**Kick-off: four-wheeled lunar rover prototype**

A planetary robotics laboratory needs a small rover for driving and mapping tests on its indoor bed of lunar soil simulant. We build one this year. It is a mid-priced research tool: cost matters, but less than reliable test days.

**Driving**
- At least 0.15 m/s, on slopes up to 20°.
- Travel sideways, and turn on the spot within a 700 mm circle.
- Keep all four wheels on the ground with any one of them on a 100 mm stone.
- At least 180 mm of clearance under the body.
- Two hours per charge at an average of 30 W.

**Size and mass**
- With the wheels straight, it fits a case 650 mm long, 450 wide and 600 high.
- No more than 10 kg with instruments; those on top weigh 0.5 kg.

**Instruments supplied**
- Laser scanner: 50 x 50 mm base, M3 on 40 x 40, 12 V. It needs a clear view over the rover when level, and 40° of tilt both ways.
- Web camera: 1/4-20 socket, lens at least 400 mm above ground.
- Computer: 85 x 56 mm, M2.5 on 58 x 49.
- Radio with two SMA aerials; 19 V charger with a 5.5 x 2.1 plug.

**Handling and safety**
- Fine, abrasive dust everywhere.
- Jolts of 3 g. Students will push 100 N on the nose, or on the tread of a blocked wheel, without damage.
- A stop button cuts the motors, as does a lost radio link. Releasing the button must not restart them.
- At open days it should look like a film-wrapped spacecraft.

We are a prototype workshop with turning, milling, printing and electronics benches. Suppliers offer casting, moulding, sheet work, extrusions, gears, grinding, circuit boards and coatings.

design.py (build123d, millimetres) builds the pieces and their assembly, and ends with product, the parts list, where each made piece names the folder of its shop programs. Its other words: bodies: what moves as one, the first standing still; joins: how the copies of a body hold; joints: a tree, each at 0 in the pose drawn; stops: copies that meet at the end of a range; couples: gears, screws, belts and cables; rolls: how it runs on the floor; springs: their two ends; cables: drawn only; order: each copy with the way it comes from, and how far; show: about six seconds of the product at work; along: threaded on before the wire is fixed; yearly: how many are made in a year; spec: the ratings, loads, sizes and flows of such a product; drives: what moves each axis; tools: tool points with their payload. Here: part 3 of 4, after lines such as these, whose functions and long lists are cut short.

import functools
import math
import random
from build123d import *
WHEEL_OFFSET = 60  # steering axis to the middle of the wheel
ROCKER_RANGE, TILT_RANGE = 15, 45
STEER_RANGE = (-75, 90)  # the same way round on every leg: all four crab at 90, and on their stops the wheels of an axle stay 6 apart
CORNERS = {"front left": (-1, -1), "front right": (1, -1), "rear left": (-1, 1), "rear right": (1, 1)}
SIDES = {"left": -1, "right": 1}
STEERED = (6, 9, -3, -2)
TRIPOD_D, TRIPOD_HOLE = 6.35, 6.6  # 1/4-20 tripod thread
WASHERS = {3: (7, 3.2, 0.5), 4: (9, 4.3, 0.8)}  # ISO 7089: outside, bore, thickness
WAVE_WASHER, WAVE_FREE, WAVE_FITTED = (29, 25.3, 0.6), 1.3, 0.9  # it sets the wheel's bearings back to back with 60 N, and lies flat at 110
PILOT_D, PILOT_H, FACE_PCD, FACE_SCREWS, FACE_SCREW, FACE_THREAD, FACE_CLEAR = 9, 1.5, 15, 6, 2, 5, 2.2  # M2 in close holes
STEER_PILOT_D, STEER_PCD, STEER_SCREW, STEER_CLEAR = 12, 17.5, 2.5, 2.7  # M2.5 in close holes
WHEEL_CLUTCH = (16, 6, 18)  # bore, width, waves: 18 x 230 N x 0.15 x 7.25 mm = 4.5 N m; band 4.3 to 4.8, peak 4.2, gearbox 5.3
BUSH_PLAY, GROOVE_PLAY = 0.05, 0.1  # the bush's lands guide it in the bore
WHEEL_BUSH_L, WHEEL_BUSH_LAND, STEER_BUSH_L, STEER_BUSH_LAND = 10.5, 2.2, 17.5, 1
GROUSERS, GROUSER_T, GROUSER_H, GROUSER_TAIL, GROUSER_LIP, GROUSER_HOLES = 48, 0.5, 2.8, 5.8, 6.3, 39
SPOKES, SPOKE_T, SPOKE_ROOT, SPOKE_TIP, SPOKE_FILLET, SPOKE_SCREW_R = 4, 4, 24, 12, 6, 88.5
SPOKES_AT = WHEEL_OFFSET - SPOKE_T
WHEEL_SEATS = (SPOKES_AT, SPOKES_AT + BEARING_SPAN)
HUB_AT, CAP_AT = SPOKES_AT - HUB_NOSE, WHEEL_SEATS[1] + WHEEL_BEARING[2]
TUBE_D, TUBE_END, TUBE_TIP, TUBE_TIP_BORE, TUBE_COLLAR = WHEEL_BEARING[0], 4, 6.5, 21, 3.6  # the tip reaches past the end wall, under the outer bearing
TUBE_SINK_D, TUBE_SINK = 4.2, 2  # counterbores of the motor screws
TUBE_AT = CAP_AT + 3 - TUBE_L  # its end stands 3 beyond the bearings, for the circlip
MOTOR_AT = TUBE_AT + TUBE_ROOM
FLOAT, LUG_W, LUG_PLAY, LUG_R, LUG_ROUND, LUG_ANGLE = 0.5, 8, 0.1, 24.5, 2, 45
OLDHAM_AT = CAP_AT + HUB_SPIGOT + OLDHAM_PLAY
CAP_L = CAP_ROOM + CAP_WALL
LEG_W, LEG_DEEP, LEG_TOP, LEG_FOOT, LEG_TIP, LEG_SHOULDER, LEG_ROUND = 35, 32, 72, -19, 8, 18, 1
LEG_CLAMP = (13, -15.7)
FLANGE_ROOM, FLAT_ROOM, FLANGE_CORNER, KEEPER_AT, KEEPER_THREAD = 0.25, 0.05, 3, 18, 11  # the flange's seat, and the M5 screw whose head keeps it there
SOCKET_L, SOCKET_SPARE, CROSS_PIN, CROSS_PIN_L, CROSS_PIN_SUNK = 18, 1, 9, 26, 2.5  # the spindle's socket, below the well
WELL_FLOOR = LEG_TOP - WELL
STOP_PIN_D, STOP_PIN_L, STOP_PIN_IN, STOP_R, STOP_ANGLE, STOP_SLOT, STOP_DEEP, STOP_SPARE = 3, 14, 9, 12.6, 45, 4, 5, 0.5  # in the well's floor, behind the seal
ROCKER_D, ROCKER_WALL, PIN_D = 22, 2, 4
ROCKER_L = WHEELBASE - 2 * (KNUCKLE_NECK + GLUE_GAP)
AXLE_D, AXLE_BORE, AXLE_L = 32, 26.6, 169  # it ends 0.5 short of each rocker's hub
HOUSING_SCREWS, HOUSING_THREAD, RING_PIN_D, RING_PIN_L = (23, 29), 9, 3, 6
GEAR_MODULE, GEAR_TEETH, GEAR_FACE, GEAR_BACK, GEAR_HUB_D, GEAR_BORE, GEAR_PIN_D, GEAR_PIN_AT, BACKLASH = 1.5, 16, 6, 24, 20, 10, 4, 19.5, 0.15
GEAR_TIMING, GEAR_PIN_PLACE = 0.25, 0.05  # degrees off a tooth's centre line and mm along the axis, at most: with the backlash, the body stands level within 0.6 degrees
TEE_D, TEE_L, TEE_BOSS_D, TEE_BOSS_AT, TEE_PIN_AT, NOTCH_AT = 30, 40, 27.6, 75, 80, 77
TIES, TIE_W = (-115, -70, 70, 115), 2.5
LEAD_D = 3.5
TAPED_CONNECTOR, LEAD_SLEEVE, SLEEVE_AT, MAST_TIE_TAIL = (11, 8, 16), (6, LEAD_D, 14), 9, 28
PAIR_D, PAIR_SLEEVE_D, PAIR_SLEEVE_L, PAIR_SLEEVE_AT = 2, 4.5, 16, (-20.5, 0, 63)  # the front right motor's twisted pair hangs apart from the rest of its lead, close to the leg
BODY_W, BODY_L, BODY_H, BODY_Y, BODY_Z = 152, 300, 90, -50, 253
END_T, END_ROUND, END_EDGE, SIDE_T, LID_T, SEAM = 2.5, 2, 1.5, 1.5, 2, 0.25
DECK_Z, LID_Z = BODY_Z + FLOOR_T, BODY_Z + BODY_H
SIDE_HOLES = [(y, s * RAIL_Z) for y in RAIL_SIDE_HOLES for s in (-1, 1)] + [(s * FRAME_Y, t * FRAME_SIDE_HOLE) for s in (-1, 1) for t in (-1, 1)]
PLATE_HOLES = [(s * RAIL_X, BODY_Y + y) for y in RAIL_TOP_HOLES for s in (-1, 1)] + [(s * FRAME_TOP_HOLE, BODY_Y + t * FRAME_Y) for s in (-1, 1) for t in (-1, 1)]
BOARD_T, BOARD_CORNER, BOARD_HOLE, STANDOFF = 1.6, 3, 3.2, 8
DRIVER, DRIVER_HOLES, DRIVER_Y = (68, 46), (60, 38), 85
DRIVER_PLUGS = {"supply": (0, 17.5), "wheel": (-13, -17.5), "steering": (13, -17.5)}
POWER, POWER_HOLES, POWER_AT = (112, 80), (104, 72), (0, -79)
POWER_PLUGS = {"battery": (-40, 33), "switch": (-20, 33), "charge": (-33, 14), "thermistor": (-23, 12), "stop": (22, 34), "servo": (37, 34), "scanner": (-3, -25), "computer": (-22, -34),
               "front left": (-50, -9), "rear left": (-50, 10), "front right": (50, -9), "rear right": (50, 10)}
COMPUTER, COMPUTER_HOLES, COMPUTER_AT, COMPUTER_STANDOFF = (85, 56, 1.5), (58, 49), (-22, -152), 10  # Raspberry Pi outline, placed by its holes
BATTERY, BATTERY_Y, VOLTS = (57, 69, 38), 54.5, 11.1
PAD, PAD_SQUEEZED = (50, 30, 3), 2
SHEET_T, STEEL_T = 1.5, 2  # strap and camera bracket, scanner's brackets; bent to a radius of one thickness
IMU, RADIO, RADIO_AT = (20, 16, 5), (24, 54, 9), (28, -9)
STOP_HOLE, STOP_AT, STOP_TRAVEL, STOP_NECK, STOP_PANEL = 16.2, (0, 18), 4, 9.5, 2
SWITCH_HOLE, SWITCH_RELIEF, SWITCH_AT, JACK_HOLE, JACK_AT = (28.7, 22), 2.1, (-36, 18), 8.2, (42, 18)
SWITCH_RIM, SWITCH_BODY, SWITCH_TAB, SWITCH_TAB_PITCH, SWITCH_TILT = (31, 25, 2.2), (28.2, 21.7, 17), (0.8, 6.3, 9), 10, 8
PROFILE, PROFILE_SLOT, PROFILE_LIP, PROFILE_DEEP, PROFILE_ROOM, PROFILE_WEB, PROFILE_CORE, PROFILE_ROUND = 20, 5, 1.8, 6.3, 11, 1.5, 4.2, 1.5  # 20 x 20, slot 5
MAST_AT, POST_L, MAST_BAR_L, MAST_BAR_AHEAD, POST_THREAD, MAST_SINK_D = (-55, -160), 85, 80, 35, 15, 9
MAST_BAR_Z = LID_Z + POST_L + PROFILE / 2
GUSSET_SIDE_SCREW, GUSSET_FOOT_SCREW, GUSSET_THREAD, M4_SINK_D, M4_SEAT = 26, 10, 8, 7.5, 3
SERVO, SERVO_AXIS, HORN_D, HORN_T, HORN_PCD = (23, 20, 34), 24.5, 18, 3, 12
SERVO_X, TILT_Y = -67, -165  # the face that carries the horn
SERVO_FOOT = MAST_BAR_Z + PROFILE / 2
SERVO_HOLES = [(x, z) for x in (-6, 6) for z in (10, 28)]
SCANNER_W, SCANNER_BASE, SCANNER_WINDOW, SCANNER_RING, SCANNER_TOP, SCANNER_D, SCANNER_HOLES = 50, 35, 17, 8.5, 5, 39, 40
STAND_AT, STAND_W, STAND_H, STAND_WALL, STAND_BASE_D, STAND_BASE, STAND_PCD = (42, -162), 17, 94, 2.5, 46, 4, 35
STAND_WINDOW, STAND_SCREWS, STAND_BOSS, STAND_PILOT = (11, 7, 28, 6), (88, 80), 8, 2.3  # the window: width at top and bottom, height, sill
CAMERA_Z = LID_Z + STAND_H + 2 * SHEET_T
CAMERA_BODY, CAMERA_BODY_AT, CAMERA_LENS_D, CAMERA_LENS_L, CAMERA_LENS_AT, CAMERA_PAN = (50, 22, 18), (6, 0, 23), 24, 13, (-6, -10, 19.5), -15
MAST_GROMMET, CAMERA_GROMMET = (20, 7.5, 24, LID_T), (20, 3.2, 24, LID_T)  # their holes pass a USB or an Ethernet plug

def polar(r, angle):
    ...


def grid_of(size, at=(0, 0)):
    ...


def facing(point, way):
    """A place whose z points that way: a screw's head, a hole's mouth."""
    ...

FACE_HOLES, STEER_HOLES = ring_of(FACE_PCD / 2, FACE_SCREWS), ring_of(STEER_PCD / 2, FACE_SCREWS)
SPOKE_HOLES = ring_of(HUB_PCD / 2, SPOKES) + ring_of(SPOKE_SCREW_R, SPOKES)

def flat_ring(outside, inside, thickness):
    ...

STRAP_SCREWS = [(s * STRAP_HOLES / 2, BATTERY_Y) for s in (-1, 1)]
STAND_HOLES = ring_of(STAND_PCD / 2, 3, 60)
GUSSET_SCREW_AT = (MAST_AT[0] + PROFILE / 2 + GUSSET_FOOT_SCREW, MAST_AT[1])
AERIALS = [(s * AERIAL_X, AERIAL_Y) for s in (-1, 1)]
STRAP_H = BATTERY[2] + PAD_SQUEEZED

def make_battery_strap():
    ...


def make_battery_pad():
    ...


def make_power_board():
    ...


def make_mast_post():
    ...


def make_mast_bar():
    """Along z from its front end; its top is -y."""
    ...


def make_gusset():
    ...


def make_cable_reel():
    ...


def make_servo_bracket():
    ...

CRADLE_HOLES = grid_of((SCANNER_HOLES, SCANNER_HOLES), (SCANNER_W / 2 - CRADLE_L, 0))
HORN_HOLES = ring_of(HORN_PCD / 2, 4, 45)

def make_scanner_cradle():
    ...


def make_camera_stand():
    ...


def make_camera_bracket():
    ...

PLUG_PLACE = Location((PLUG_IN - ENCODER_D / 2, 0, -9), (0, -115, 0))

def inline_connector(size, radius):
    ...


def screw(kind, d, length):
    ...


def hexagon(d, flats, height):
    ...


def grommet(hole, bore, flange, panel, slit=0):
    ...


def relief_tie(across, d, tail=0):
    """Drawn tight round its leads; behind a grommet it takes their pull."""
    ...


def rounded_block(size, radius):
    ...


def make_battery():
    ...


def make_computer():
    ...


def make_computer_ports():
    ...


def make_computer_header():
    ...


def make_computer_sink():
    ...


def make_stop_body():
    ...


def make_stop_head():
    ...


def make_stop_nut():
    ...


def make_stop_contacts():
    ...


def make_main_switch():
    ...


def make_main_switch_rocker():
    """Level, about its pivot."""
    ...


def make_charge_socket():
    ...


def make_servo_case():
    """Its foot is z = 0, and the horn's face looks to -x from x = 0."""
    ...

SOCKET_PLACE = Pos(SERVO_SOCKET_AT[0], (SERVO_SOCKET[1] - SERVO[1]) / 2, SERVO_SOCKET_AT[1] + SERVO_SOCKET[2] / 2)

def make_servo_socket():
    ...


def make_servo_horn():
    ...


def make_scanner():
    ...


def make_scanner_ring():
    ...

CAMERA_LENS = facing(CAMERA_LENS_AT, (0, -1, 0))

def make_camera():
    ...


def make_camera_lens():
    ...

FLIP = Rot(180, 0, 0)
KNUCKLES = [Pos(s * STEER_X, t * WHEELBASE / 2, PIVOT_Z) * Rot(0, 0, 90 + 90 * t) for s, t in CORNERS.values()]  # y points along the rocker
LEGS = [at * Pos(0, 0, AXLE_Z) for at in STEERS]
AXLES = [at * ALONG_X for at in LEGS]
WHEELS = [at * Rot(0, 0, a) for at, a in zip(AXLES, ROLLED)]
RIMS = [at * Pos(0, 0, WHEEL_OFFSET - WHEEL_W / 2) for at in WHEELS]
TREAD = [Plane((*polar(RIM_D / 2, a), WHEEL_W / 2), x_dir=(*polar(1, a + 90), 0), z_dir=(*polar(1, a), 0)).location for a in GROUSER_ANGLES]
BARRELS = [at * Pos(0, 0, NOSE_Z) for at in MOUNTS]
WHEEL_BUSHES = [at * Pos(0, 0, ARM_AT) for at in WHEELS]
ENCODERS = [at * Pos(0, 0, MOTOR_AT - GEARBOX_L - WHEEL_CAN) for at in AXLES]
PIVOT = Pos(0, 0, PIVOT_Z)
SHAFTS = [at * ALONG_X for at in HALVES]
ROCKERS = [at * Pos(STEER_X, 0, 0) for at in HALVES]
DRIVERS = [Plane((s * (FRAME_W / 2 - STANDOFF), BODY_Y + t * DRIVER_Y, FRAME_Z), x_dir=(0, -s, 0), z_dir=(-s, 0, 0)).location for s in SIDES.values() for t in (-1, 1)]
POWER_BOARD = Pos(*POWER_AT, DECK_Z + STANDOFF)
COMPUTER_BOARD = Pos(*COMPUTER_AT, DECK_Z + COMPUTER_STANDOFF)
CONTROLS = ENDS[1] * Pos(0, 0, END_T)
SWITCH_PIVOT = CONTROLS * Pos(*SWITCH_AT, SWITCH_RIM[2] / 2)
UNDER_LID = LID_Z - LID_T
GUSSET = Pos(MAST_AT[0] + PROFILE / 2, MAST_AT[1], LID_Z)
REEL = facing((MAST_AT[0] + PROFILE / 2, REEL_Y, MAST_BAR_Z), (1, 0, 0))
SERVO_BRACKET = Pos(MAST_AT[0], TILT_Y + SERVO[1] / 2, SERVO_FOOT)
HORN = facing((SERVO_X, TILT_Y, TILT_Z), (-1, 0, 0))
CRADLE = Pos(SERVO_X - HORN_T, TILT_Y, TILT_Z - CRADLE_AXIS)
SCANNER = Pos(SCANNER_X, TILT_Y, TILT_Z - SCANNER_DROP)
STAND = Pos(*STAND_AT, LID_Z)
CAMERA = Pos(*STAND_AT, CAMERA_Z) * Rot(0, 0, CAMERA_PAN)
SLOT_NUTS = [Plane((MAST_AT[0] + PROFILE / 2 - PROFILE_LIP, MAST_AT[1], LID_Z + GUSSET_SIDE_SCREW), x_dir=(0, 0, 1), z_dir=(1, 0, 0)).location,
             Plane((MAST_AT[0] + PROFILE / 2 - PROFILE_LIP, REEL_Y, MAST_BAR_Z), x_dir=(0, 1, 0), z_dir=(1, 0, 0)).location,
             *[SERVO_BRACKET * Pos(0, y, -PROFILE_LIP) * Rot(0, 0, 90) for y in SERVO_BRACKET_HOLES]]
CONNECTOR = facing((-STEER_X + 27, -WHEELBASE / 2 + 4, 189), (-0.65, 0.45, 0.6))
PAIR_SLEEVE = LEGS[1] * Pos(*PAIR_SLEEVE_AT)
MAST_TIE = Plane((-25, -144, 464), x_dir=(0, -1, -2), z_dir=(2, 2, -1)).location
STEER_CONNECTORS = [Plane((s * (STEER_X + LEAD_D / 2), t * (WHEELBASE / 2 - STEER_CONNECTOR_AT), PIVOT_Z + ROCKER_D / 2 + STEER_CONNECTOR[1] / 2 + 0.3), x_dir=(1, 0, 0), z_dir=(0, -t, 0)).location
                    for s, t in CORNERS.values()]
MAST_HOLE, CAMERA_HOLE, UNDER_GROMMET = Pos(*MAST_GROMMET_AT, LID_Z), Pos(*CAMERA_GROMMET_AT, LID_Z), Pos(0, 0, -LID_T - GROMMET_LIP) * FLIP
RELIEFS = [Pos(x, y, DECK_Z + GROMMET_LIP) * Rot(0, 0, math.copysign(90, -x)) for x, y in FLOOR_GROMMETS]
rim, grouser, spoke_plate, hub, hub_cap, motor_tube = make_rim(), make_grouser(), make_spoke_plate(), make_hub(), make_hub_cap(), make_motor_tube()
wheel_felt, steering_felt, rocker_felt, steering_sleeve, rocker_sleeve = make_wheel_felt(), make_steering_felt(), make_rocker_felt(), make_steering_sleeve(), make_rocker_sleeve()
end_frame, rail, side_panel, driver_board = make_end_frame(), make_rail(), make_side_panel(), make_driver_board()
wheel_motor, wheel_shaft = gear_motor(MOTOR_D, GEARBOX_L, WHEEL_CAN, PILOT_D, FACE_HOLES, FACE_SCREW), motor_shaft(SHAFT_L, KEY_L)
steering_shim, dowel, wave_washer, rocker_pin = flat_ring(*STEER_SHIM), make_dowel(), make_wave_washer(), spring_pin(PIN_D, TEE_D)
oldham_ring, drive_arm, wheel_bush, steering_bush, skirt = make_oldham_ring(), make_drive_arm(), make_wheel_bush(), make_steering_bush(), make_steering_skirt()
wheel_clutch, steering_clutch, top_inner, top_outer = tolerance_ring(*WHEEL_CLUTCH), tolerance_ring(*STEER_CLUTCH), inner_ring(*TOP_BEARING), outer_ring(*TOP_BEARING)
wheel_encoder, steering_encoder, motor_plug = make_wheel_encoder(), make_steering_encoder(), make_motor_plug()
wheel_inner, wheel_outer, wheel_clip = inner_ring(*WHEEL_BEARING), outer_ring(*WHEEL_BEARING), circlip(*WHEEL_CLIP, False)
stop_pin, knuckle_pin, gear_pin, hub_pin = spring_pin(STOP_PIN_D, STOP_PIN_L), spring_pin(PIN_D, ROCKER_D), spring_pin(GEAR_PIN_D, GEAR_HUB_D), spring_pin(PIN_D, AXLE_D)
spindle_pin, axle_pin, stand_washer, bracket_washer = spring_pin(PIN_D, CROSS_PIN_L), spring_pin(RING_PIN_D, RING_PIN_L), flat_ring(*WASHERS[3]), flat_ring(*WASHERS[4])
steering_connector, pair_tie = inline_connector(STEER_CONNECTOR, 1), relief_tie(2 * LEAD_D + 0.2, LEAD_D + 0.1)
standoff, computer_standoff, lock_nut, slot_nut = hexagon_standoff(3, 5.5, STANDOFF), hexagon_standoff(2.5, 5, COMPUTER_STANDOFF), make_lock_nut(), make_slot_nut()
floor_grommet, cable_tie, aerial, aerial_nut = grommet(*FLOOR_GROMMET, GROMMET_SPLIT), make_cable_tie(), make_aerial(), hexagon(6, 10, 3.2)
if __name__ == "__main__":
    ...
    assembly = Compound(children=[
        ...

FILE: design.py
        *[at * Pos(*polar(STOP_R, STOP_ANGLE), WELL_FLOOR - STOP_PIN_IN + STOP_PIN_L) * stop_pin for at in LEGS],  # Stop pin
        *[at * facing((LEG_W / 2 - CROSS_PIN_SUNK, 0, WELL_FLOOR - CROSS_PIN), (1, 0, 0)) * spindle_pin for at in LEGS],  # Spindle pin
        *[at * facing((LEG_CLAMP[0], LEG_DEEP / 2, LEG_CLAMP[1]), (0, 1, 0)) * screw("button", 3, 25) for at in LEGS],  # Leg clamp screw
        *[at * Pos(0, 0, TUBE_AT) * motor_tube for at in AXLES],  # Motor tube
        *[at * facing((LEG_W / 2, 0, KEEPER_AT), (1, 0, 0)) * screw("button", 5, 8) for at in LEGS],  # Keeper screw
        *[at * Pos(0, 0, MOTOR_AT) * wheel_motor for at in AXLES],  # Wheel motor
        *[at * wheel_encoder for at in ENCODERS],  # Wheel encoder
        *[at * PLUG_PLACE * motor_plug for at in ENCODERS],  # Motor plug
        *[at * Pos(0, 0, MOTOR_AT) * wheel_shaft for at in WHEELS],  # Wheel motor shaft
        *[at * Pos(*p, MOTOR_AT + TUBE_END - TUBE_SINK) * screw("cap", FACE_SCREW, 6) for at in AXLES for p in FACE_HOLES],  # Wheel motor screw
        *[at * Pos(0, 0, WHEEL_SEATS[0] - WAVE_FITTED) * wave_washer for at in AXLES],  # Wave washer
        *[at * Pos(0, 0, z) * wheel_inner for at in AXLES for z in WHEEL_SEATS],  # Wheel bearing inner ring
        *[at * Pos(0, 0, z) * wheel_outer for at in WHEELS for z in WHEEL_SEATS],  # Wheel bearing outer ring
        *[at * Pos(0, 0, CAP_AT) * wheel_clip for at in AXLES],  # Wheel circlip
        *[at * Pos(0, 0, HUB_AT) * hub for at in WHEELS],  # Hub
        *[at * Pos(0, 0, HUB_AT) * wheel_felt for at in WHEELS],  # Wheel felt
        *[at * wheel_bush for at in WHEEL_BUSHES],  # Wheel bush
        *[at * Pos(0, 0, WHEEL_BUSH_LAND + (WHEEL_CLUTCH[1] + GROOVE_PLAY) / 2) * wheel_clutch for at in WHEEL_BUSHES],  # Wheel tolerance ring
        *[at * Rot(0, 0, LUG_ANGLE + 90) * drive_arm for at in WHEEL_BUSHES],  # Drive arm
        *[at * Pos(0, 0, OLDHAM_AT) * Rot(0, 0, LUG_ANGLE) * oldham_ring for at in WHEELS],  # Oldham ring
        *[at * Pos(0, 0, CAP_AT) * hub_cap for at in WHEELS],  # Hub cap
        *[at * Pos(*p, CAP_AT + CAP_L) * screw("button", 3, 16) for at in WHEELS for p in SPOKE_HOLES[:SPOKES]],  # Cap screw
        *[at * Pos(0, 0, SPOKES_AT) * spoke_plate for at in WHEELS],  # Spoke plate
        *[at * Pos(*p, SPOKES_AT) * FLIP * screw("button", 3, 10) for at in WHEELS for p in SPOKE_HOLES[:SPOKES]],  # Hub screw

        *[at * Pos(*p, SPOKES_AT) * FLIP * screw("button", 3, 8) for at in WHEELS for p in SPOKE_HOLES[SPOKES:]],  # Rim screw
        *[at * rim for at in RIMS],  # Rim
        *[at * place * grouser for at in RIMS for place in TREAD],  # Grouser
        *[at * place * Pos(0, s * GROUSER_HOLES / 2, GROUSER_T) * screw("pan", 1.6, 3) for at in RIMS for place in TREAD for s in (-1, 1)],  # Grouser screw
        CONNECTOR * inline_connector(TAPED_CONNECTOR, 2.5),  # Inline connector-1
        CONNECTOR * Pos(0, 0, -SLEEVE_AT) * FLIP * flat_ring(*LEAD_SLEEVE),  # Lead sleeve-1
        PAIR_SLEEVE * flat_ring(PAIR_SLEEVE_D, PAIR_D, PAIR_SLEEVE_L),  # Pair sleeve-1
        *[at * steering_connector for at in STEER_CONNECTORS],  # Steering connector
        *[at * pair_tie for at in RELIEFS],  # Relief tie
        MAST_HOLE * UNDER_GROMMET * relief_tie(MAST_GROMMET[1] + 0.2, MAST_GROMMET[1]),  # Mast relief tie-1
        CAMERA_HOLE * UNDER_GROMMET * relief_tie(CAMERA_GROMMET[1] + 0.2, CAMERA_GROMMET[1]),  # Camera tie-1
        MAST_TIE * relief_tie(LEAD_D + 0.2, LEAD_D + 0.1, MAST_TIE_TAIL),  # Mast tie-1
        Pos(0, BATTERY_Y, DECK_Z) * make_battery(),  # Battery-1
        Pos(0, BATTERY_Y, DECK_Z + STRAP_H - PAD[2]) * make_battery_pad(),  # Battery pad-1
        Pos(0, BATTERY_Y, DECK_Z) * make_battery_strap(),  # Battery strap-1
        *[Pos(*p, BODY_Z) * FLIP * screw("button", 3, 10) for p in STRAP_SCREWS],  # Strap screw
        *[Pos(*p, DECK_Z + SHEET_T) * lock_nut for p in STRAP_SCREWS],  # Strap nut
        POWER_BOARD * make_power_board(),  # Power board-1
        *[at * driver_board for at in DRIVERS],  # Driver board
        *[at * Pos(*p, -STANDOFF) * standoff for at, holes in zip([*DRIVERS, POWER_BOARD], 4 * [DRIVER_HOLES] + [POWER_HOLES]) for p in grid_of(holes)],  # Standoff
        *[at * Pos(*p, BOARD_T) * screw("button", 3, 5) for at, holes in zip([*DRIVERS, POWER_BOARD], 4 * [DRIVER_HOLES] + [POWER_HOLES]) for p in grid_of(holes)],  # Board screw
        *[at * Pos(*p, -STANDOFF - SIDE_T) * FLIP * screw("button", 3, 5) for at in DRIVERS for p in grid_of(DRIVER_HOLES)],  # Driver standoff screw
        *[Pos(*p, BODY_Z) * FLIP * screw("button", 3, 6) for p in grid_of(POWER_HOLES, POWER_AT)],  # Power standoff screw
        COMPUTER_BOARD * make_computer(),  # Computer-1
        COMPUTER_BOARD * Pos(0, 0, COMPUTER[2]) * make_computer_ports(),  # Computer ports-1
        COMPUTER_BOARD * Pos(0, COMPUTER_HOLES[1] / 2, COMPUTER[2]) * make_computer_header(),  # Computer header-1
        COMPUTER_BOARD * Pos(0, 3, COMPUTER[2]) * make_computer_sink(),  # Computer heat sink-1
        *[Pos(*p, DECK_Z) * computer_standoff for p in grid_of(COMPUTER_HOLES, COMPUTER_AT)],  # Computer standoff
        *[Pos(*p, BODY_Z) * FLIP * screw("button", 2.5, 6) for p in grid_of(COMPUTER_HOLES, COMPUTER_AT)],  # Computer standoff screw
        *[COMPUTER_BOARD * Pos(*p, COMPUTER[2]) * screw("button", 2.5, 6) for p in grid_of(COMPUTER_HOLES)],  # Computer screw
        Pos(0, 0, DECK_Z) * rounded_block(IMU, 2),  # Inertial unit-1
        Pos(*RADIO_AT, DECK_Z) * rounded_block(RADIO, 3),  # Radio-1
        CONTROLS * Pos(*STOP_AT) * make_stop_body(),  # Stop button body-1
        CONTROLS * Pos(*STOP_AT) * make_stop_head(),  # Stop button head-1
        CONTROLS * Pos(*STOP_AT, STOP_PANEL - END_T) * make_stop_nut(),  # Stop button nut-1
        CONTROLS * Pos(*STOP_AT) * make_stop_contacts(),  # Stop button contacts-1
        CONTROLS * Pos(*SWITCH_AT) * make_main_switch(),  # Main switch-1
        SWITCH_PIVOT * Rot(0, SWITCH_TILT, 0) * make_main_switch_rocker(),  # Main switch rocker-1
        CONTROLS * Pos(*JACK_AT) * make_charge_socket(),  # Charge socket-1
        CONTROLS * Pos(*JACK_AT, -END_T - 4) * hexagon(8, 13, 4),  # Socket nut-1
        MAST_HOLE * grommet(*MAST_GROMMET),  # Mast grommet-1
        CAMERA_HOLE * grommet(*CAMERA_GROMMET),  # Camera grommet-1
        *[Pos(*p, LID_Z) * aerial for p in AERIALS],  # Aerial
        *[Pos(*p, UNDER_LID) * FLIP * aerial_nut for p in AERIALS],  # Aerial nut
        Pos(*MAST_AT, LID_Z) * make_mast_post(),  # Mast post-1
        Pos(*MAST_AT, UNDER_LID) * FLIP * screw("button", 5, 12),  # Post screw-1
        Pos(MAST_AT[0], MAST_AT[1] - MAST_BAR_AHEAD, MAST_BAR_Z) * Rot(-90, 0, 0) * make_mast_bar(),  # Mast bar-1
        Pos(*MAST_AT, SERVO_FOOT - PROFILE_DEEP) * screw("cap", 5, 25),  # Bar screw-1
        GUSSET * make_gusset(),  # Gusset-1
        Pos(*GUSSET_SCREW_AT, UNDER_LID) * FLIP * screw("button", 4, 8),  # Gusset foot screw-1
        *[at * slot_nut for at in SLOT_NUTS],  # Slot nut
        *[at * Pos(0, 0, PROFILE_LIP + M4_SEAT) * screw("cap", 4, 8) for at in SLOT_NUTS[:2]],  # Slot screw
        *[at * Pos(0, 0, PROFILE_LIP + STEEL_T) * bracket_washer for at in SLOT_NUTS[2:]],  # Bracket washer
        *[at * Pos(0, 0, PROFILE_LIP + STEEL_T + WASHERS[4][2]) * screw("button", 4, 8) for at in SLOT_NUTS[2:]],  # Bracket screw
        REEL * make_cable_reel(),  # Cable reel-1
        SERVO_BRACKET * make_servo_bracket(),  # Servo bracket-1
        Pos(SERVO_X, TILT_Y, SERVO_FOOT) * make_servo_case(),  # Tilt servo-1
        Pos(SERVO_X, TILT_Y, SERVO_FOOT) * SOCKET_PLACE * make_servo_socket(),  # Tilt servo socket-1
        *[SERVO_BRACKET * facing((x, STEEL_T, z), (0, 1, 0)) * screw("pan", 2, 6) for x, z in SERVO_HOLES],  # Servo screw
        HORN * make_servo_horn(),  # Tilt servo horn-1
        CRADLE * make_scanner_cradle(),  # Scanner cradle-1
        *[HORN * Pos(*p, HORN_T + STEEL_T) * screw("pan", 2, 4) for p in HORN_HOLES],  # Horn screw
        SCANNER * make_scanner(),  # Scanner-1
        SCANNER * Pos(0, 0, SCANNER_BASE + SCANNER_WINDOW) * make_scanner_ring(),  # Scanner ring-1
        *[CRADLE * Pos(*p) * FLIP * screw("button", 3, 6) for p in CRADLE_HOLES],  # Scanner screw
        STAND * make_camera_stand(),  # Camera stand-1
        *[STAND * Pos(*p, STAND_BASE) * stand_washer for p in STAND_HOLES],  # Stand washer
        *[STAND * Pos(*p, STAND_BASE + WASHERS[3][2]) * screw("button", 3, 12) for p in STAND_HOLES],  # Stand screw
        *[STAND * Pos(*p, -LID_T) * FLIP * lock_nut for p in STAND_HOLES],  # Stand nut
        Pos(STAND_AT[0], STAND_AT[1] - STAND_W / 2 - SHEET_T, CAMERA_Z) * make_camera_bracket(),  # Camera bracket-1
        *[STAND * facing((0, -STAND_W / 2 - SHEET_T, z), (0, -1, 0)) * screw("pan", 2.9, 9.5) for z in STAND_SCREWS],  # Apron screw
        CAMERA * make_camera(),  # Camera-1
        CAMERA * CAMERA_LENS * Pos(0, 0, CAMERA_LENS_L - 4) * make_camera_lens(),  # Camera lens-1
        CAMERA * Pos(0, 0, -SHEET_T) * FLIP * screw("button", TRIPOD_D, TRIPOD_D),  # Tripod screw-1
    ])


# ================================================================ the product
def copies(name, index=0, each=1):
    return [f"{name}-{index * each + k + 1}" for k in range(each)]


def one(name, index=0):
    return f"{name}-{index + 1}"


def spot(place, *point):
    return [round(v, 3) for v in (place * Pos(*point or (0, 0, 0))).position]


def way(place, *vector):
    return [round(v, 5) for v in (place * Pos(*vector or (0, 0, 1))).position - place.position]


def put(names, heading=None, travel=40):
    return {"put": names, "from": heading, "travel": travel} if heading else {"put": names}


def made(material, finish):
    return {"material": material, "finish": finish}


def tapped(d, pitch, starts, run, male=False):
    return [{"male": male, "d": d, "pitch": pitch, "from": list(p), "to": list(Vector(p) + run)} for p in starts]


def lead(d, finish, *stops):
    """A cable through (body, point) or (body, point, direction); without a direction it runs on from its neighbours."""
    through = []
    for k, (body, point, *heading) in enumerate(stops):
        before, here, after = (Vector(stops[min(max(k + n, 0), len(stops) - 1)][1]) for n in (-1, 0, 1))
        heading = Vector(heading[0]) if heading else (here - before).normalized() + (after - here).normalized()
        through.append([body, [round(v, 2) for v in point], [round(v, 3) for v in heading.normalized()]])
    return {"d": d, "finish": finish, "through": through}


def inside(d, finish, *stops):
    return lead(d, finish, *[("chassis", *stop) for stop in stops])


X, Y, Z, NX, NY, NZ = [1, 0, 0], [0, 1, 0], [0, 0, 1], [-1, 0, 0], [0, -1, 0], [0, 0, -1]
ALU, SHEET, PLATE = "aluminium 6061-T6", "aluminium 5052-H32", "structural steel S355"
SHAFTING = "alloy steel 42CrMo4"  # quenched and tempered as sold; blackened, and greased on assembly
BRIGHT, BLACK, BLACKENED = "aluminium", "black anodised", "blackened steel"
GOLD = "gold"
MADE = {
    "Floor": made(ALU, GOLD), "Lid": made(ALU, GOLD), "Side panel": made(ALU, GOLD), "Front panel": made(ALU, GOLD), "Rear panel": made(ALU, GOLD),
    "End frame": made(ALU, BRIGHT), "Rail": made(ALU, BRIGHT), "Differential housing": made(ALU, BRIGHT), "Axle tube": made(ALU, BRIGHT),
    "Pinion post": made(SHAFTING, BLACKENED), "Rocker shaft": made(SHAFTING, BLACKENED), "Rocker hub": made(ALU, BLACK), "Rocker tube": made(ALU, BLACK),
    "Knuckle": made(ALU, BRIGHT), "Steering barrel": made(ALU, BRIGHT), "Spindle": made(SHAFTING, BLACKENED), "Leg": made(ALU, BRIGHT),
    "Motor tube": made(ALU, BRIGHT), "Hub": made(ALU, BRIGHT), "Hub cap": made(ALU, BRIGHT), "Spoke plate": made(ALU, BRIGHT), "Rim": made(ALU, BRIGHT), "Grouser": made("brass C260", "brass"),
    "Wheel felt": made("felt", "grey felt"), "Steering felt": made("felt", "grey felt"), "Rocker felt": made("felt", "grey felt"),
    "Battery strap": made(SHEET, BRIGHT), "Battery pad": made("foam", "black foam"), "Power board": made("FR4", "green"), "Driver board": made("FR4", "green"),
    "Mast post": made("aluminium 6063-T6", BRIGHT), "Mast bar": made("aluminium 6063-T6", BRIGHT), "Gusset": made(ALU, BRIGHT), "Cable reel": made("PA12", "#dfe3c4 plastic"),
    "Servo bracket": made(PLATE, "black paint"), "Scanner cradle": made(PLATE, "black paint"), "Camera bracket": made(SHEET, BLACK), "Camera stand": made("PA12", "black plastic"),
    "Steering sleeve": made(ALU, BRIGHT), "Rocker sleeve": made(ALU, BRIGHT), "Steering skirt": made(ALU, BRIGHT),
    "Wheel bush": made(SHAFTING, BLACKENED), "Steering bush": made(SHAFTING, BLACKENED), "Drive arm": made(SHAFTING, BLACKENED), "Oldham ring": made("acetal (POM)", "black plastic"),
}
# Every screw in a metal thread without a lock nut goes in with medium threadlocker, which has no join of its own here
STANDARD = {
    "Corner screw": "ISO10642 M3x16", "End screw": "ISO10642 M3x8", "Side screw": "ISO7380 M3x8", "Floor screw": "ISO7380 M3x8", "Lid screw": "ISO7380 M3x8", "Housing screw": "ISO7380 M4x10",
    "Knuckle screw": "ISO4762 M3x12", "Steering motor screw": "ISO4762 M2.5x6", "Wheel motor screw": "ISO4762 M2x6", "Stand washer": "ISO7089 M3", "Bracket washer": "ISO7089 M4",
    "Barrel dowel": "ISO2338 2.5x6", "Keeper screw": "ISO7380 M5x8",
    "Leg clamp screw": "ISO7380 M3x25", "Cap screw": "ISO7380 M3x16", "Hub screw": "ISO7380 M3x10", "Rim screw": "ISO7380 M3x8", "Grouser screw": "ISO7045 M1.6x3",
    "Strap screw": "ISO7380 M3x10", "Strap nut": "ISO10511 M3", "Board screw": "ISO7380 M3x5", "Driver standoff screw": "ISO7380 M3x5", "Power standoff screw": "ISO7380 M3x6",
    "Computer standoff screw": "ISO7380 M2.5x6", "Computer screw": "ISO7380 M2.5x6", "Post screw": "ISO7380 M5x12", "Bar screw": "ISO4762 M5x25", "Gusset foot screw": "ISO7380 M4x8",
    "Slot screw": "ISO4762 M4x8", "Bracket screw": "ISO7380 M4x8", "Servo screw": "ISO7045 M2x6", "Horn screw": "ISO7045 M2x4", "Scanner screw": "ISO7380 M3x6", "Stand screw": "ISO7380 M3x12",
    "Stand nut": "ISO10511 M3", "Apron screw": "TAPPING 2.9x9.5", "Aerial nut": "ISO4035 M6x0.75", "Socket nut": "ISO4035 M8x1", "Charge socket": "JACK 5.5x2.1",
    "Wheel bearing inner ring": "BEARING 6805", "Wheel bearing outer ring": "BEARING 6805", "Steering bearing inner ring": "BEARING 6901", "Steering bearing outer ring": "BEARING 6901",
    "Top bearing inner ring": "BEARING 6802", "Top bearing outer ring": "BEARING 6802", "Rocker bearing inner ring": "BEARING 6001", "Rocker bearing outer ring": "BEARING 6001",
}
SCREW_FINISH = {**dict.fromkeys(("Corner screw", "End screw", "Side screw", "Lid screw", "Driver standoff screw", "Grouser screw"), "brass"),
                **dict.fromkeys(("Steering motor screw", "Wheel motor screw"), BLACKENED)}  # the motors' screws are class 12.9
WHEEL_UNIT = "planetary gear motor 22 mm, 12 V, 20 W, 439:1, 20 rpm, 3.3 N m (5.3 for a moment), encoder"
# Steering: 10 mN m x 711 x 0.62 = 4.4 N m. The wheel's peak pull at the tread's outer edge asks 3.5.
STEER_UNIT = "planetary gear motor 26 mm, 12 V, 8 W, 711:1, 9 rpm, 4.4 N m (8 for a moment), encoder"
SERVO_UNIT = "bus servo 20 x 34 x 26, 12 V, 0.8 A, metal gears, 0.9 N m stall"
SCANNER_UNIT = "laser scanner 50 x 50, 270 deg, 10 m, 12 V 0.15 A, Ethernet"
CAMERA_UNIT = "USB web camera 1080p, 5 V 0.3 A, tripod socket"
COMPUTER_UNIT = "single-board computer 85 x 56, 5 V 1.2 A"
STOP_UNIT = "emergency stop button 16 mm, 30 mm head, twist release, 1 NC"
SWITCH_UNIT = "snap-in rocker switch 31 x 25, 1-pole, 16 A"
MITRE_UNIT, GEAR_STEEL = "case-hardened mitre gear module 1.5, 16 teeth, bore 10", "case-hardening steel 16MnCr5"
TIMED_GEAR = f"{MITRE_UNIT}, soft hub cross-drilled {GEAR_PIN_D} H12 on a tooth's centre line within {GEAR_TIMING} deg, {GEAR_BACK - GEAR_PIN_AT} from the back within {GEAR_PIN_PLACE}"
FACE_THREADS, STEER_THREADS = (tapped(d, pitch, [(*p, 0) for p in holes], (0, 0, -FACE_THREAD)) for d, pitch, holes in ((FACE_SCREW, 0.4, FACE_HOLES), (STEER_SCREW, 0.45, STEER_HOLES)))
PIN_SHEAR = {3: 6.32, 4: 11.24}
UNITS = {  # name: sold as, material, finish, grams, more
    "Wheel motor": (WHEEL_UNIT, "steel", "steel", 165, {"threads": FACE_THREADS}), "Wheel encoder": (WHEEL_UNIT, "pa6", "black plastic", 9, {}), "Wheel motor shaft": (WHEEL_UNIT, "steel C45", "steel", 6, {}),
    "Steering motor": (STEER_UNIT, "steel", "steel", 190, {"threads": STEER_THREADS}), "Steering encoder": (STEER_UNIT, "pa6", "black plastic", 2, {}), "Steering motor shaft": (STEER_UNIT, "steel C45", "steel", 7, {}),
    "Motor plug": ("keyed crimp plug, 6-way, 3 A", "pa66", "#5a1c1c plastic", 1, {}), "Inline connector": ("inline connector, 6-way, 3 A, in polyimide tape", "pa66", "#a8561a plastic", 3, {}),
    "Side gear": (TIMED_GEAR, GEAR_STEEL, "steel", 28, {}), "Differential pinion": (MITRE_UNIT, GEAR_STEEL, "steel", 29, {}),
    **{name: (f"slotted spring pin ISO 8752 {d} x {length}, heavy duty, {PIN_SHEAR[d]} kN", "spring steel", "oiled spring steel", round(0.0038 * d * d * length, 1), {"flexible": True}) for name, d, length in (
        ("Gear pin", GEAR_PIN_D, GEAR_HUB_D), ("Hub pin", PIN_D, AXLE_D), ("Rocker pin", PIN_D, TEE_D), ("Knuckle pin", PIN_D, ROCKER_D), ("Spindle pin", PIN_D, CROSS_PIN_L), ("Stop pin", STOP_PIN_D, STOP_PIN_L), ("Axle pin", RING_PIN_D, RING_PIN_L))},
    "Steering connector": ("keyed inline connector, 6-way, 1 A", "pa66", "black plastic", 1, {}),
    "Wheel circlip": ("shaft circlip DIN 471 25 x 1.2, groove 23.9 x 1.3", "spring steel", "blackened spring steel", 1.8, {}),
    "Wave washer": (f"wave spring washer 25.3 x 29 x 0.6, three waves, {WAVE_FREE} high when free, 60 N at {WAVE_FITTED}", "spring steel", "blackened spring steel", 0.7, {}),
    "Wheel tolerance ring": ("tolerance ring for a shaft's groove, bore 16 x 6, slips at 4.5 N m", "stainless spring steel 301", "stainless steel", 0.5, {"flexible": True}),
    "Steering tolerance ring": ("tolerance ring for a shaft's groove, bore 12 x 14, slips at 7 N m", "stainless spring steel 301", "stainless steel", 0.8, {"flexible": True}),
    "Steering circlip": ("bore circlip DIN 472 24 x 1.2, groove 25.2 x 1.3", "spring steel", "blackened spring steel", 1.4, {}),
    "Steering shim": ("shim ring 17 x 24 x 1, steel, DIN 988", "mild steel", "steel", 1.8, {}),
    "Rocker circlip": ("bore circlip DIN 472 28 x 1.2, groove 29.4 x 1.3", "spring steel", "blackened spring steel", 1.8, {}),
    **dict.fromkeys(("Cable tie", "Relief tie"), ("cable tie 2.5 x 160, nylon, 80 N", "pa66", "black nylon", 0.4, {"flexible": True})),
    **dict.fromkeys(("Camera tie", "Mast relief tie"), ("miniature cable tie 2.5 x 100, nylon, 80 N, cut short", "pa66", "black nylon", 0.2, {})),
    "Foil cover": ("aluminium foil 0.03, a sheet of 150 x 300 off the roll", "aluminium 1050-H14", "aluminium", 3.6, {"flexible": True}),  # wrapped round the steering head and crumpled by hand
    "Mast tie": ("miniature cable tie 2.5 x 100, nylon, 80 N", "pa66", "dark grey nylon", 0.2, {}),
    "Lead sleeve": ("heat-shrink sleeve 9 to 3, glue-lined, 14 long", "rubber", "black rubber", 0.3, {}),
    "Pair sleeve": ("heat-shrink sleeve 6 to 2, glue-lined, 16 long", "rubber", "black rubber", 0.2, {}),
    "Floor grommet": ("split rubber grommet with a cone lip, hole 20, bore 7.5, panel 3", "rubber", "black rubber", 2.8, {"flexible": True}),
    **dict.fromkeys(("Mast grommet", "Camera grommet"), ("quick-fit rubber grommet with a cone lip and a skin to pierce, hole 20, panel 2", "rubber", "black rubber", 2.5, {"flexible": True})),
    "Standoff": ("hexagon standoff M3 x 8, female-female, 5.5 across flats, brass", "brass", "brass", 1.4, {"threads": tapped(3, 0.5, [(0, 0, 0)], (0, 0, STANDOFF))}),
    "Computer standoff": ("hexagon standoff M2.5 x 10, female-female, 5 across flats, brass", "brass", "brass", 1.4, {"threads": tapped(2.5, 0.45, [(0, 0, 0)], (0, 0, COMPUTER_STANDOFF))}),
    "Slot nut": ("T-slot nut for profile, slot 5, M4, drop-in with ball, steel", "mild steel", "zinc steel", 2.4, {"threads": tapped(4, 0.7, [(0, 0, 0.8)], (0, 0, -4.5))}),
    "Tripod screw": ("button head screw 1/4-20 x 1/4", "stainless steel", "stainless steel", 3, {"threads": tapped(TRIPOD_D, 1.27, [(0, 0, 0)], (0, 0, -TRIPOD_D), True)}),
    "Battery": ("lithium-ion battery pack 3S2P 18650, 11.1 V 5.8 Ah, 20 A, with protection, balancer and thermistor", "cells in pvc", "blue plastic", 305, {}),
    "Computer": (COMPUTER_UNIT, "FR4", "green plastic", 22, {}), "Computer ports": (COMPUTER_UNIT, "steel", "steel", 18, {}),
    "Computer header": (COMPUTER_UNIT, "pa66", "black plastic", 3, {}), "Computer heat sink": (COMPUTER_UNIT, "aluminium", "aluminium", 3, {}),
    "Inertial unit": ("inertial sensor module, 9 axes, I2C, 3.3 V 15 mA", "FR4", "blue plastic", 3, {}), "Radio": ("USB radio module 2.4 GHz, two aerials, 5 V 0.4 A", "steel", "steel", 18, {}),
    "Aerial": ("rod aerial 2.4 GHz, SMA bulkhead", "ABS", "white plastic", 6, {"threads": tapped(6, 0.75, [(0, 0, 0)], (0, 0, -8), True)}),
    "Stop button body": (STOP_UNIT, "pa6", "black plastic", 5, {"threads": tapped(16, 1, [(0, 0, -0.5)], (0, 0, -9), True)}), "Stop button head": (STOP_UNIT, "pa6", "red plastic", 6, {}),
    "Stop button nut": (STOP_UNIT, "pa6", "grey plastic", 1.5, {"threads": tapped(16, 1, [(0, 0, -STOP_PANEL)], (0, 0, -4))}), "Stop button contacts": (STOP_UNIT, "pa6", "grey plastic", 5, {}),
    "Main switch": (SWITCH_UNIT, "pa66", "black plastic", 9.4, {}), "Main switch rocker": (SWITCH_UNIT, "pa66", "black plastic", 3.1, {}),
    "Tilt servo": (SERVO_UNIT, "pa6, glass-filled", "black plastic", 21, {"threads": tapped(2, 0.4, [(MAST_AT[0] - SERVO_X + x, SERVO[1] / 2, z) for x, z in SERVO_HOLES], (0, -5, 0))}),
    "Tilt servo socket": (SERVO_UNIT, "pa66", "white plastic", 0.1, {}),
    "Tilt servo horn": (SERVO_UNIT, "aluminium", "dark grey aluminium", 2, {"threads": tapped(2, 0.4, [(*p, HORN_T) for p in HORN_HOLES], (0, 0, 0.2 - HORN_T))}),
    "Scanner": (SCANNER_UNIT, "aluminium and PC", "black plastic", 126, {"threads": tapped(3, 0.5, [(*p, 0) for p in grid_of((SCANNER_HOLES, SCANNER_HOLES))], (0, 0, 6))}),
    "Scanner ring": (SCANNER_UNIT, "PC", "#e8502a plastic", 4, {}),
    "Camera": (CAMERA_UNIT, "ABS", "black plastic", 68, {"threads": tapped(TRIPOD_D, 1.27, [(0, 0, 0)], (0, 0, 6))}), "Camera lens": (CAMERA_UNIT, "glass", "#101828 glass", 1, {}),
}

BODIES, JOINS, JOINTS, STOPS, DRIVES, ORDER, CABLES = {"chassis": []}, [], [], [], [], [], []

# ---- axle, differential and rockers
AXLE_STEPS = [put(["Differential housing-1"]), put(["Axle tube-1"], X, AXLE_L), put(copies("Axle pin", 0, 2), Y)]
BODIES["pinion"] = ["Differential pinion-1"]
JOINTS.append({"name": "differential", "type": "hinge", "on": "chassis", "moves": "pinion", "at": spot(PIVOT), "axis": Z})
JOINS += [["Axle tube-1", "Differential housing-1", "glue"]] + [[pin, seat, "press"] for pin in copies("Axle pin", 0, 2) for seat in ("Axle tube-1", "Differential housing-1")]
for n, side in enumerate(SIDES):
    inner, outer = copies("Rocker bearing inner ring", n, 2), copies("Rocker bearing outer ring", n, 2)
    shaft, tee, tube, out, back = one("Rocker shaft", n), one("Rocker hub", n), one("Rocker tube", n), way(SHAFTS[n]), way(SHAFTS[n], *NZ)
    BODIES[f"{side} rocker"] = [shaft, tee, tube, *inner, *[one(p, n) for p in ("Side gear", "Gear pin", "Hub pin")], *copies("Rocker pin", n, 2), *copies("Cable tie", n, len(TIES))]
    JOINS += [[ring, shaft, "press"] for ring in inner] + [[tie, tube, "tie"] for tie in copies("Cable tie", n, len(TIES))]
    JOINS += [[pin, seat, "press"] for pin in copies("Rocker pin", n, 2) for seat in (tee, tube)]
    JOINS += [[one("Gear pin", n), shaft, "press"], [one("Gear pin", n), one("Side gear", n), "press"], [one("Hub pin", n), shaft, "press"], [one("Hub pin", n), tee, "press"],
              [tube, tee, "glue"], [one("Rocker felt", n), "Axle tube-1", "glue"], [one("Rocker circlip", n), "Axle tube-1", "snap"]]
    JOINTS.append({"name": f"{side} rocker", "type": "hinge", "on": "chassis", "moves": f"{side} rocker", "at": spot(ROCKERS[n]), "axis": X, "range": [-ROCKER_RANGE, ROCKER_RANGE],
                   "holds_by": "load", "lifted": True})  # in use the rover isn't lifted: uneven ground under its wheels moves and holds the rockers
    STOPS += [{"joint": f"{side} rocker", "at": s * ROCKER_RANGE, "between": [one("Hub pin", n), "Axle tube-1"]} for s in (-1, 1)]
    ORDER += [{"group": f"{side} shaft", "steps": [put([shaft]), put([inner[0], outer[0]], back), put([one("Rocker sleeve", n)], out, 90), put([inner[1], outer[1]], out, 60), put([one("Side gear", n)], back), put([one("Gear pin", n)], Z)]},
              {"group": f"{side} rocker", "steps": [put([tube]), put([tee], Y, ROCKER_L), put(copies("Rocker pin", n, 2), Z)]}]  # the hub goes on dry; once it is pinned, thin epoxy is run in at both mouths
    AXLE_STEPS += [put([f"@{side} shaft"], out, 100), put([one("Rocker circlip", n)], out, 60)]
AXLE_STEPS += [put(["Differential pinion-1"], Z), put(["Pinion post-1"], Z)]  # it is meshed while a rod holds each shaft's outer hole upright, in the middle of the axle's notches
ROCKER_GROUPS, ORDER = ORDER[1::2], ORDER[::2] + [{"group": "axle", "steps": AXLE_STEPS}]

# ---- the four corners
LAST_STEPS, WHEEL_STEPS = [], []
for n, (corner, (s, t)) in enumerate(CORNERS.items()):
    half, own = (s + 1) // 2, functools.partial(one, index=n)
    rocker, out, back = f"{list(SIDES)[half]} rocker", way(AXLES[n]), way(AXLES[n], *NZ)
    steer_in, steer_out = ([own(f"{a} bearing {b} ring") for a in ("Steering", "Top")] for b in ("inner", "outer"))
    wheel_in, wheel_out = (copies(f"Wheel bearing {b} ring", n, 2) for b in ("inner", "outer"))
    treads, tread_screws = copies("Grouser", n, GROUSERS), copies("Grouser screw", n, 2 * GROUSERS)
    steer_screws, wheel_screws = copies("Steering motor screw", n, FACE_SCREWS), copies("Wheel motor screw", n, FACE_SCREWS)
    BODIES[rocker] += [*map(own, ("Knuckle", "Knuckle pin", "Barrel dowel", "Steering barrel", "Steering skirt", "Steering felt", "Steering motor", "Steering encoder", "Steering sleeve", "Steering shim", "Steering circlip",
                                  "Foil cover", "Steering connector")), *steer_out, *copies("Knuckle screw", n, 2), *steer_screws]
    BODIES[f"{corner} leg"] = [*map(own, ("Leg", "Spindle", "Steering bush", "Steering tolerance ring", "Steering motor shaft", "Stop pin", "Spindle pin", "Leg clamp screw", "Keeper screw", "Motor tube", "Wheel motor",
                                          "Wheel encoder", "Motor plug", "Wave washer", "Wheel circlip")), *steer_in, *wheel_in, *wheel_screws]
    BODIES[f"{corner} wheel"] = [*map(own, ("Rim", "Spoke plate", "Hub", "Hub cap", "Oldham ring", "Drive arm", "Wheel tolerance ring", "Wheel bush", "Wheel felt", "Wheel motor shaft")), *wheel_out, *treads, *tread_screws,
                                 *[c for p in ("Cap screw", "Hub screw", "Rim screw") for c in copies(p, n, SPOKES)]]
    # Of each bearing the ring that turns is pressed (k5, N7); the other slides in, between a shoulder and a circlip.
    JOINS += [[ring, own(seat), "press"] for rings, seat in ((steer_in, "Spindle"), (wheel_out, "Hub")) for ring in rings]
    JOINS += [[own(a), own(b), how] for a, b, how in (
        ("Knuckle pin", "Knuckle", "press"), ("Barrel dowel", "Knuckle", "press"), ("Knuckle", "Steering barrel", "clamp"), ("Steering circlip", "Steering barrel", "snap"), ("Stop pin", "Leg", "press"), ("Spindle pin", "Leg", "press"),
        ("Spindle pin", "Spindle", "press"), ("Leg", "Motor tube", "clamp"), ("Wheel circlip", "Motor tube", "snap"), ("Wheel felt", "Hub", "glue"),
        ("Steering skirt", "Steering barrel", "glue"), ("Steering felt", "Steering skirt", "glue"),
        ("Steering tolerance ring", "Steering bush", "press"), ("Steering tolerance ring", "Spindle", "press"), ("Wheel tolerance ring", "Wheel bush", "press"), ("Wheel tolerance ring", "Drive arm", "press"),
        ("Foil cover", "Steering encoder", "glue"),  # taped on, and peeled off for service
        ("Motor plug", "Wheel encoder", "press"))]  # a friction latch holds the plug, and a hand pulls it
    JOINS += [[own("Knuckle"), one("Rocker tube", half), "glue"], [own("Knuckle pin"), one("Rocker tube", half), "press"]]
    JOINTS += [{"name": f"{corner} steering", "type": "hinge", "on": rocker, "moves": f"{corner} leg", "at": spot(BARRELS[n]), "axis": Z, "range": [end - STEERED[n] for end in STEER_RANGE]},
               {"name": f"{corner} wheel", "type": "hinge", "on": f"{corner} leg", "moves": f"{corner} wheel", "at": spot(AXLES[n], 0, 0, WHEEL_OFFSET), "axis": out if s > 0 else back}]
    DRIVES += [{"joint": f"{corner} steering", "by": [own("Steering motor"), own("Steering motor shaft")], "rated": 4.4, "peak": 6.2, "speed": 50},
               {"joint": f"{corner} wheel", "by": [own("Wheel motor"), own("Wheel motor shaft")], "rated": 3.3, "peak": 4.2, "speed": 120}]  # on level soil; 105 at the rated torque
    ORDER += [
        {"group": f"{corner} steering bush", "steps": [put([own("Steering bush")]), put([own("Steering tolerance ring")], NZ, 20)]},
        {"group": f"{corner} spindle", "steps": [put([own("Spindle")]), put([f"@{corner} steering bush"], Z), put([steer_in[0], steer_out[0]], NZ), put([own("Steering sleeve")], Z), put([steer_in[1], steer_out[1]], Z)]},
        {"group": f"{corner} steering", "steps": [put([own("Steering barrel")]), put([own("Steering skirt")], NZ), put([own("Steering felt")], NZ), put([*map(own, ("Steering motor", "Steering encoder", "Steering motor shaft"))], Z, 70),
                                                  put(steer_screws, NZ, 50), put([f"@{corner} spindle"], NZ, 50), put([own("Steering shim")], NZ), put([own("Steering circlip")], NZ)]},
        {"group": f"{corner} leg", "steps": [put([own("Leg")]), put([own("Stop pin")], Z)]},
        {"group": f"{corner} wheel clutch", "steps": [put([own("Wheel bush")]), put([own("Wheel tolerance ring")], out, 20), put([own("Drive arm")], out, 20)]},
        {"group": f"{corner} tread", "steps": [put([own("Rim")]), put(treads, out, 60), *[put(tread_screws[2 * k:2 * k + 2], way(RIMS[n] * place), 10) for k, place in enumerate(TREAD)]]},
        {"group": f"{corner} drive", "steps": [put([own("Motor tube")]), put([*map(own, ("Wheel motor", "Wheel encoder", "Wheel motor shaft"))], back, 110), put(wheel_screws, out)]},
        {"group": f"{corner} wheel", "steps": [
            put([own("Hub")]), put([wheel_in[0], wheel_out[0]], back), put([wheel_in[1], wheel_out[1]], out), put([own("Wheel felt")], back),
            put([own("Spoke plate")], back), put(copies("Hub screw", n, SPOKES), back), put([f"@{corner} tread"], out, 60), put(copies("Rim screw", n, SPOKES), back)]}]
    ROCKER_GROUPS[half]["steps"] += [put([own("Knuckle")], [0, t, 0]), put([own("Knuckle pin")], Z), put([own("Barrel dowel")], [s, 0, 0]), put([f"@{corner} steering"], NZ, 70),
                                     put(copies("Knuckle screw", n, 2), way(KNUCKLES[n], *X)), put([f"@{corner} leg"], NZ, 50), put([own("Spindle pin")], out)]
    WHEEL_STEPS += [put([f"@{corner} drive"], out, 50), {"put": [own("Keeper screw")], "path": [[10 * v for v in out], [0, 0, 10]]}, put([own("Leg clamp screw")], way(LEGS[n], *Y)), put([own("Wave washer")], out),
                    put([f"@{corner} wheel"], out, 60), put([own("Wheel circlip")], out), put([own("Oldham ring")], out), put([f"@{corner} wheel clutch"], out),
                    put([own("Hub cap")], out), put(copies("Cap screw", n, SPOKES), out), put([own("Motor plug")], way(ENCODERS[n] * PLUG_PLACE), 12)]
    LAST_STEPS.append({"put": [own("Foil cover")], "in_place": "wound"})
BODIES["left rocker"] += ["Inline connector-1", "Lead sleeve-1"]  # they hang in the wheel's lead and swing with it

BODIES["front right leg"].append("Pair sleeve-1")

# ---- scanner, stop button and main switch
BODIES["scanner"] = ["Tilt servo horn-1", "Scanner cradle-1", "Scanner-1", "Scanner ring-1", *copies("Horn screw", 0, 4), *copies("Scanner screw", 0, 4)]
BODIES["stop button"], BODIES["main switch"] = ["Stop button head-1"], ["Main switch rocker-1"]
JOINTS += [{"name": "scanner tilt", "type": "hinge", "on": "chassis", "moves": "scanner", "at": spot(HORN), "axis": X, "range": [-TILT_RANGE, TILT_RANGE]},
           {"name": "stop button", "type": "slide", "on": "chassis", "moves": "stop button", "at": spot(CONTROLS, *STOP_AT, 0), "axis": NY, "range": [0, STOP_TRAVEL], "holds_by": ["Stop button head-1", "Stop button body-1"]},
           {"name": "main switch", "type": "hinge", "on": "chassis", "moves": "main switch", "at": spot(SWITCH_PIVOT), "axis": Z, "range": [-2 * SWITCH_TILT, 0], "holds_by": ["Main switch rocker-1", "Main switch-1"]}]
DRIVES.append({"joint": "scanner tilt", "by": ["Tilt servo-1", "Tilt servo horn-1"], "rated": 0.2, "peak": 0.9, "speed": 300})
JOINS += [["Inertial unit-1", "Floor-1", "glue"], ["Radio-1", "Floor-1", "glue"]]  # on double-sided tape
JOINS += [["Battery pad-1", "Battery strap-1", "glue"], ["Main switch-1", "Rear panel-1", "snap"]]
JOINS += [["Computer ports-1", "Computer-1", "solder"], ["Computer header-1", "Computer-1", "solder"], ["Computer heat sink-1", "Computer-1", "glue"]]
JOINS += [[c, "Floor-1", "snap"] for c in copies("Floor grommet", 0, 4)] + [[c, "Lid-1", "snap"] for c in ("Mast grommet-1", "Camera grommet-1")]

# ---- order of the body
ORDER += ROCKER_GROUPS
for n, (side, s) in enumerate(SIDES.items()):
    ORDER.append({"group": f"{side} wall", "steps": [put([one("Side panel", n)]), put(copies("Standoff", n, 8), [-s, 0, 0]), put(copies("Driver standoff screw", n, 8), [s, 0, 0]),
                                                     put(copies("Driver board", n, 2), [-s, 0, 0]), put(copies("Board screw", n, 8), [-s, 0, 0])]})
ORDER += [
    {"group": "rear panel", "steps": [put(["Rear panel-1"]), put(["Stop button body-1", "Stop button head-1"], Y), put(["Stop button nut-1"], NY), put(["Stop button contacts-1"], NY),
                                      put(["Main switch-1", "Main switch rocker-1"], Y), put(["Charge socket-1"], Y), put(["Socket nut-1"], NY)]},
    {"group": "strap", "steps": [put(["Battery strap-1"]), put(["Battery pad-1"], NZ, 50)]},
    {"group": "camera", "steps": [put(["Camera bracket-1"]), put(["Camera-1", "Camera lens-1"], Z), put(["Tripod screw-1"], NZ)]},
    {"group": "scanner", "steps": [put(["Tilt servo-1", "Tilt servo socket-1", "Tilt servo horn-1"]), put(["Servo bracket-1"], Y), put(copies("Servo screw", 0, 4), Y), put(["Scanner cradle-1"], NX), put(copies("Horn screw", 0, 4), NX),
                                   put(["Scanner-1", "Scanner ring-1"], NX, 60), put(copies("Scanner screw", 0, 4), NZ)]},
    {"group": "lid", "steps": [
        put(["Lid-1"]), put(["Mast grommet-1", "Camera grommet-1", *copies("Aerial", 0, 2), "Mast post-1"], Z), put([*copies("Aerial nut", 0, 2), "Post screw-1"], NZ),
        put(["Slot nut-1"], Z, POST_L), put(["Gusset-1"], X), put(["Slot screw-1"], X), put(["Gusset foot screw-1"], NZ),
        put(["Mast bar-1"], Z), put(["Bar screw-1"], Z), put(["Slot nut-2", "Slot nut-3", "Slot nut-4"], Y, 50), put(["Cable reel-1"], X), put(["Slot screw-2"], X),
        put(["Camera stand-1"], Z), put(copies("Stand washer", 0, 3), Z), put(copies("Stand screw", 0, 3), Z), put(copies("Stand nut", 0, 3), NZ), put(["@camera"], Z), put(copies("Apron screw", 0, 2), NY),
        {"put": ["Mast relief tie-1", "Camera tie-1"], "in_place": "tied"}]},
    put(["Floor-1"]), put(["@axle"], NZ), put(copies("Housing screw", 0, 4), Z), put([*copies("Standoff", 4, 4), *copies("Computer standoff", 0, 4), "Inertial unit-1", "Radio-1", "Battery-1"], Z),
    put([*copies("Power standoff screw", 0, 4), *copies("Computer standoff screw", 0, 4)], NZ), put(["Power board-1", "@strap"], Z, 50),
    put(["Computer-1", "Computer ports-1", "Computer header-1", "Computer heat sink-1"], Z), put(copies("Strap screw", 0, 2), NZ),
    put([*copies("Board screw", 4, 4), *copies("Computer screw", 0, 4), *copies("Strap nut", 0, 2)], Z),
    put(copies("End frame", 0, 2), Z, 90), put(copies("Rail", 0, 2), Z, 90), put(copies("Floor screw", 0, len(PLATE_HOLES)), NZ), put(copies("Rail", 1, 2), Z),
    put(["Front panel-1"], NY), put([*copies("Corner screw", 0, 4), *copies("End screw", 0, 2)], NY), put(["@rear panel"], Y), put([*copies("Corner screw", 1, 4), *copies("End screw", 1, 2)], Y)]
for n, (side, s) in enumerate(SIDES.items()):
    ORDER += [put([f"@{side} wall"], [s, 0, 0]), put(copies("Side screw", n, len(SIDE_HOLES)), [s, 0, 0]), put([one("Rocker felt", n)], [s, 0, 0], 50), put([f"@{side} rocker"], [s, 0, 0], 60), put([one("Hub pin", n)], NZ)]
ORDER += [*WHEEL_STEPS, put(["Inline connector-1"], X), put(["Lead sleeve-1"], X), put(["Pair sleeve-1"], NX),  # they come with the harness, which is laid and plugged in here
          put(copies("Steering connector", 0, len(CORNERS)), Z), put(copies("Floor grommet", 0, len(CORNERS)), NZ, 8),
          {"put": copies("Cable tie", 0, 2 * len(TIES)) + copies("Relief tie", 0, len(CORNERS)), "in_place": "tied"}, put(["@lid"], Z), put(copies("Lid screw", 0, len(PLATE_HOLES)), Z),
          put(["@scanner"], Z), put(copies("Bracket washer", 0, 2), Z), put(copies("Bracket screw", 0, 2), Z), {"put": ["Mast tie-1"], "in_place": "tied"}, *LAST_STEPS]

# Supply rails
#   Pack      11.1 V, 13.2 A at most: battery plug - 15 A fuse - main switch - power board.
#   Charge    19 V, 1.2 A from a mains adaptor: socket - 2 A fuse - blocking diode - damping capacitor - charger (1.5 A up to 12.55 V, with a timer and the pack's thermistor) - 3 A fuse - pack.
#   Motors    11.1 V, 11.2 A with every motor at its limit: through a transistor, which charges the rail at 3 A, and a 16 A relay; then a 3 A fuse to each corner and one of 1.5 A to the servo.
#             The stop button opens the relay's coil and clears a latch, as do 0.2 s without the computer's heartbeat. Only a new start from the operator sets the latch.
#             The computer reads the button and the rail between transistor and relay, and each driver board the rail behind them.
#             A suppressor diode on each driver board holds the open rail to 16 V when a leg is turned by hand.
#   Logic     11.1 V, 2 A: through a 3 A fuse of its own to the 5 V and 12 V converters and each driver board's 5 V regulator. It stays on at a stop, so that the encoders keep their count.
#   Computer  5 V, 3 A: step-down converter on the power board, for the computer and its USB devices.
#   Scanner   12 V, 0.25 A: step-up and step-down converter on the power board, behind a 1 A fuse. It works from 4.5 to 13.2 V; the pack gives 12.55 when full, and 8.4 when empty with every motor at its limit.
# Loads, their drivers and their cables
#   Wheel motor and encoder, 4        bridge Q1-Q4 and controller U1 of its corner's driver board, limited to 1.7 A; six-core lead through the floor, along the rocker and down the leg to its plug
#   Steering motor and encoder, 4     bridge chip U3 of the same board, limited to 0.9 A; six-core lead through the floor and along the rocker to a connector at the foil.
#                                     The legs find their zero on the stop pins, at a lowered current.
#   Driver board, 4                   five-core lead of 0.34 mm2 from the power board: motor rail, logic rail, ground, RS-485
#   Tilt servo, 0.8 A                 red four-core lead from the servo plug: motor rail, ground, RS-485
#   Scanner, 0.15 A                   thin black two-core lead from the scanner plug: 12 V and ground; its data by the black Ethernet lead beside it
#   Computer                          nine-core lead from the power board to its header: 5 V, ground, serial, direction, heartbeat, start, button and rail
#   Camera, radio, inertial unit      USB, USB and I2C leads to the computer; a coaxial lead from the radio to each aerial
#   Stop button, main switch, charge socket, the pack's thermistor      two-core leads to the power board, each with a plug of its own kind. There are no brakes and no fan.
# The six leads to the lid lie in loops, so that it lifts 80 mm to unplug them. Plugs on the boards' side are angled where the wall is near, and aren't drawn
def power_plug(name, above=0):
    return spot(POWER_BOARD, *POWER_PLUGS[name], BOARD_T + above)


def driver_plug(board, name, above=0):
    return spot(DRIVERS[board], *DRIVER_PLUGS[name], BOARD_T + above)


BLACK_LEAD, RED_LEAD, GREY_LEAD = "black rubber", "#b8283c plastic", "grey plastic"
LEG_BOWS = ((58, 24), (36, 31), (22, 38), (30, 33))  # how far each wheel's lead hangs inward of its steering axis and beyond it: slack for the whole range
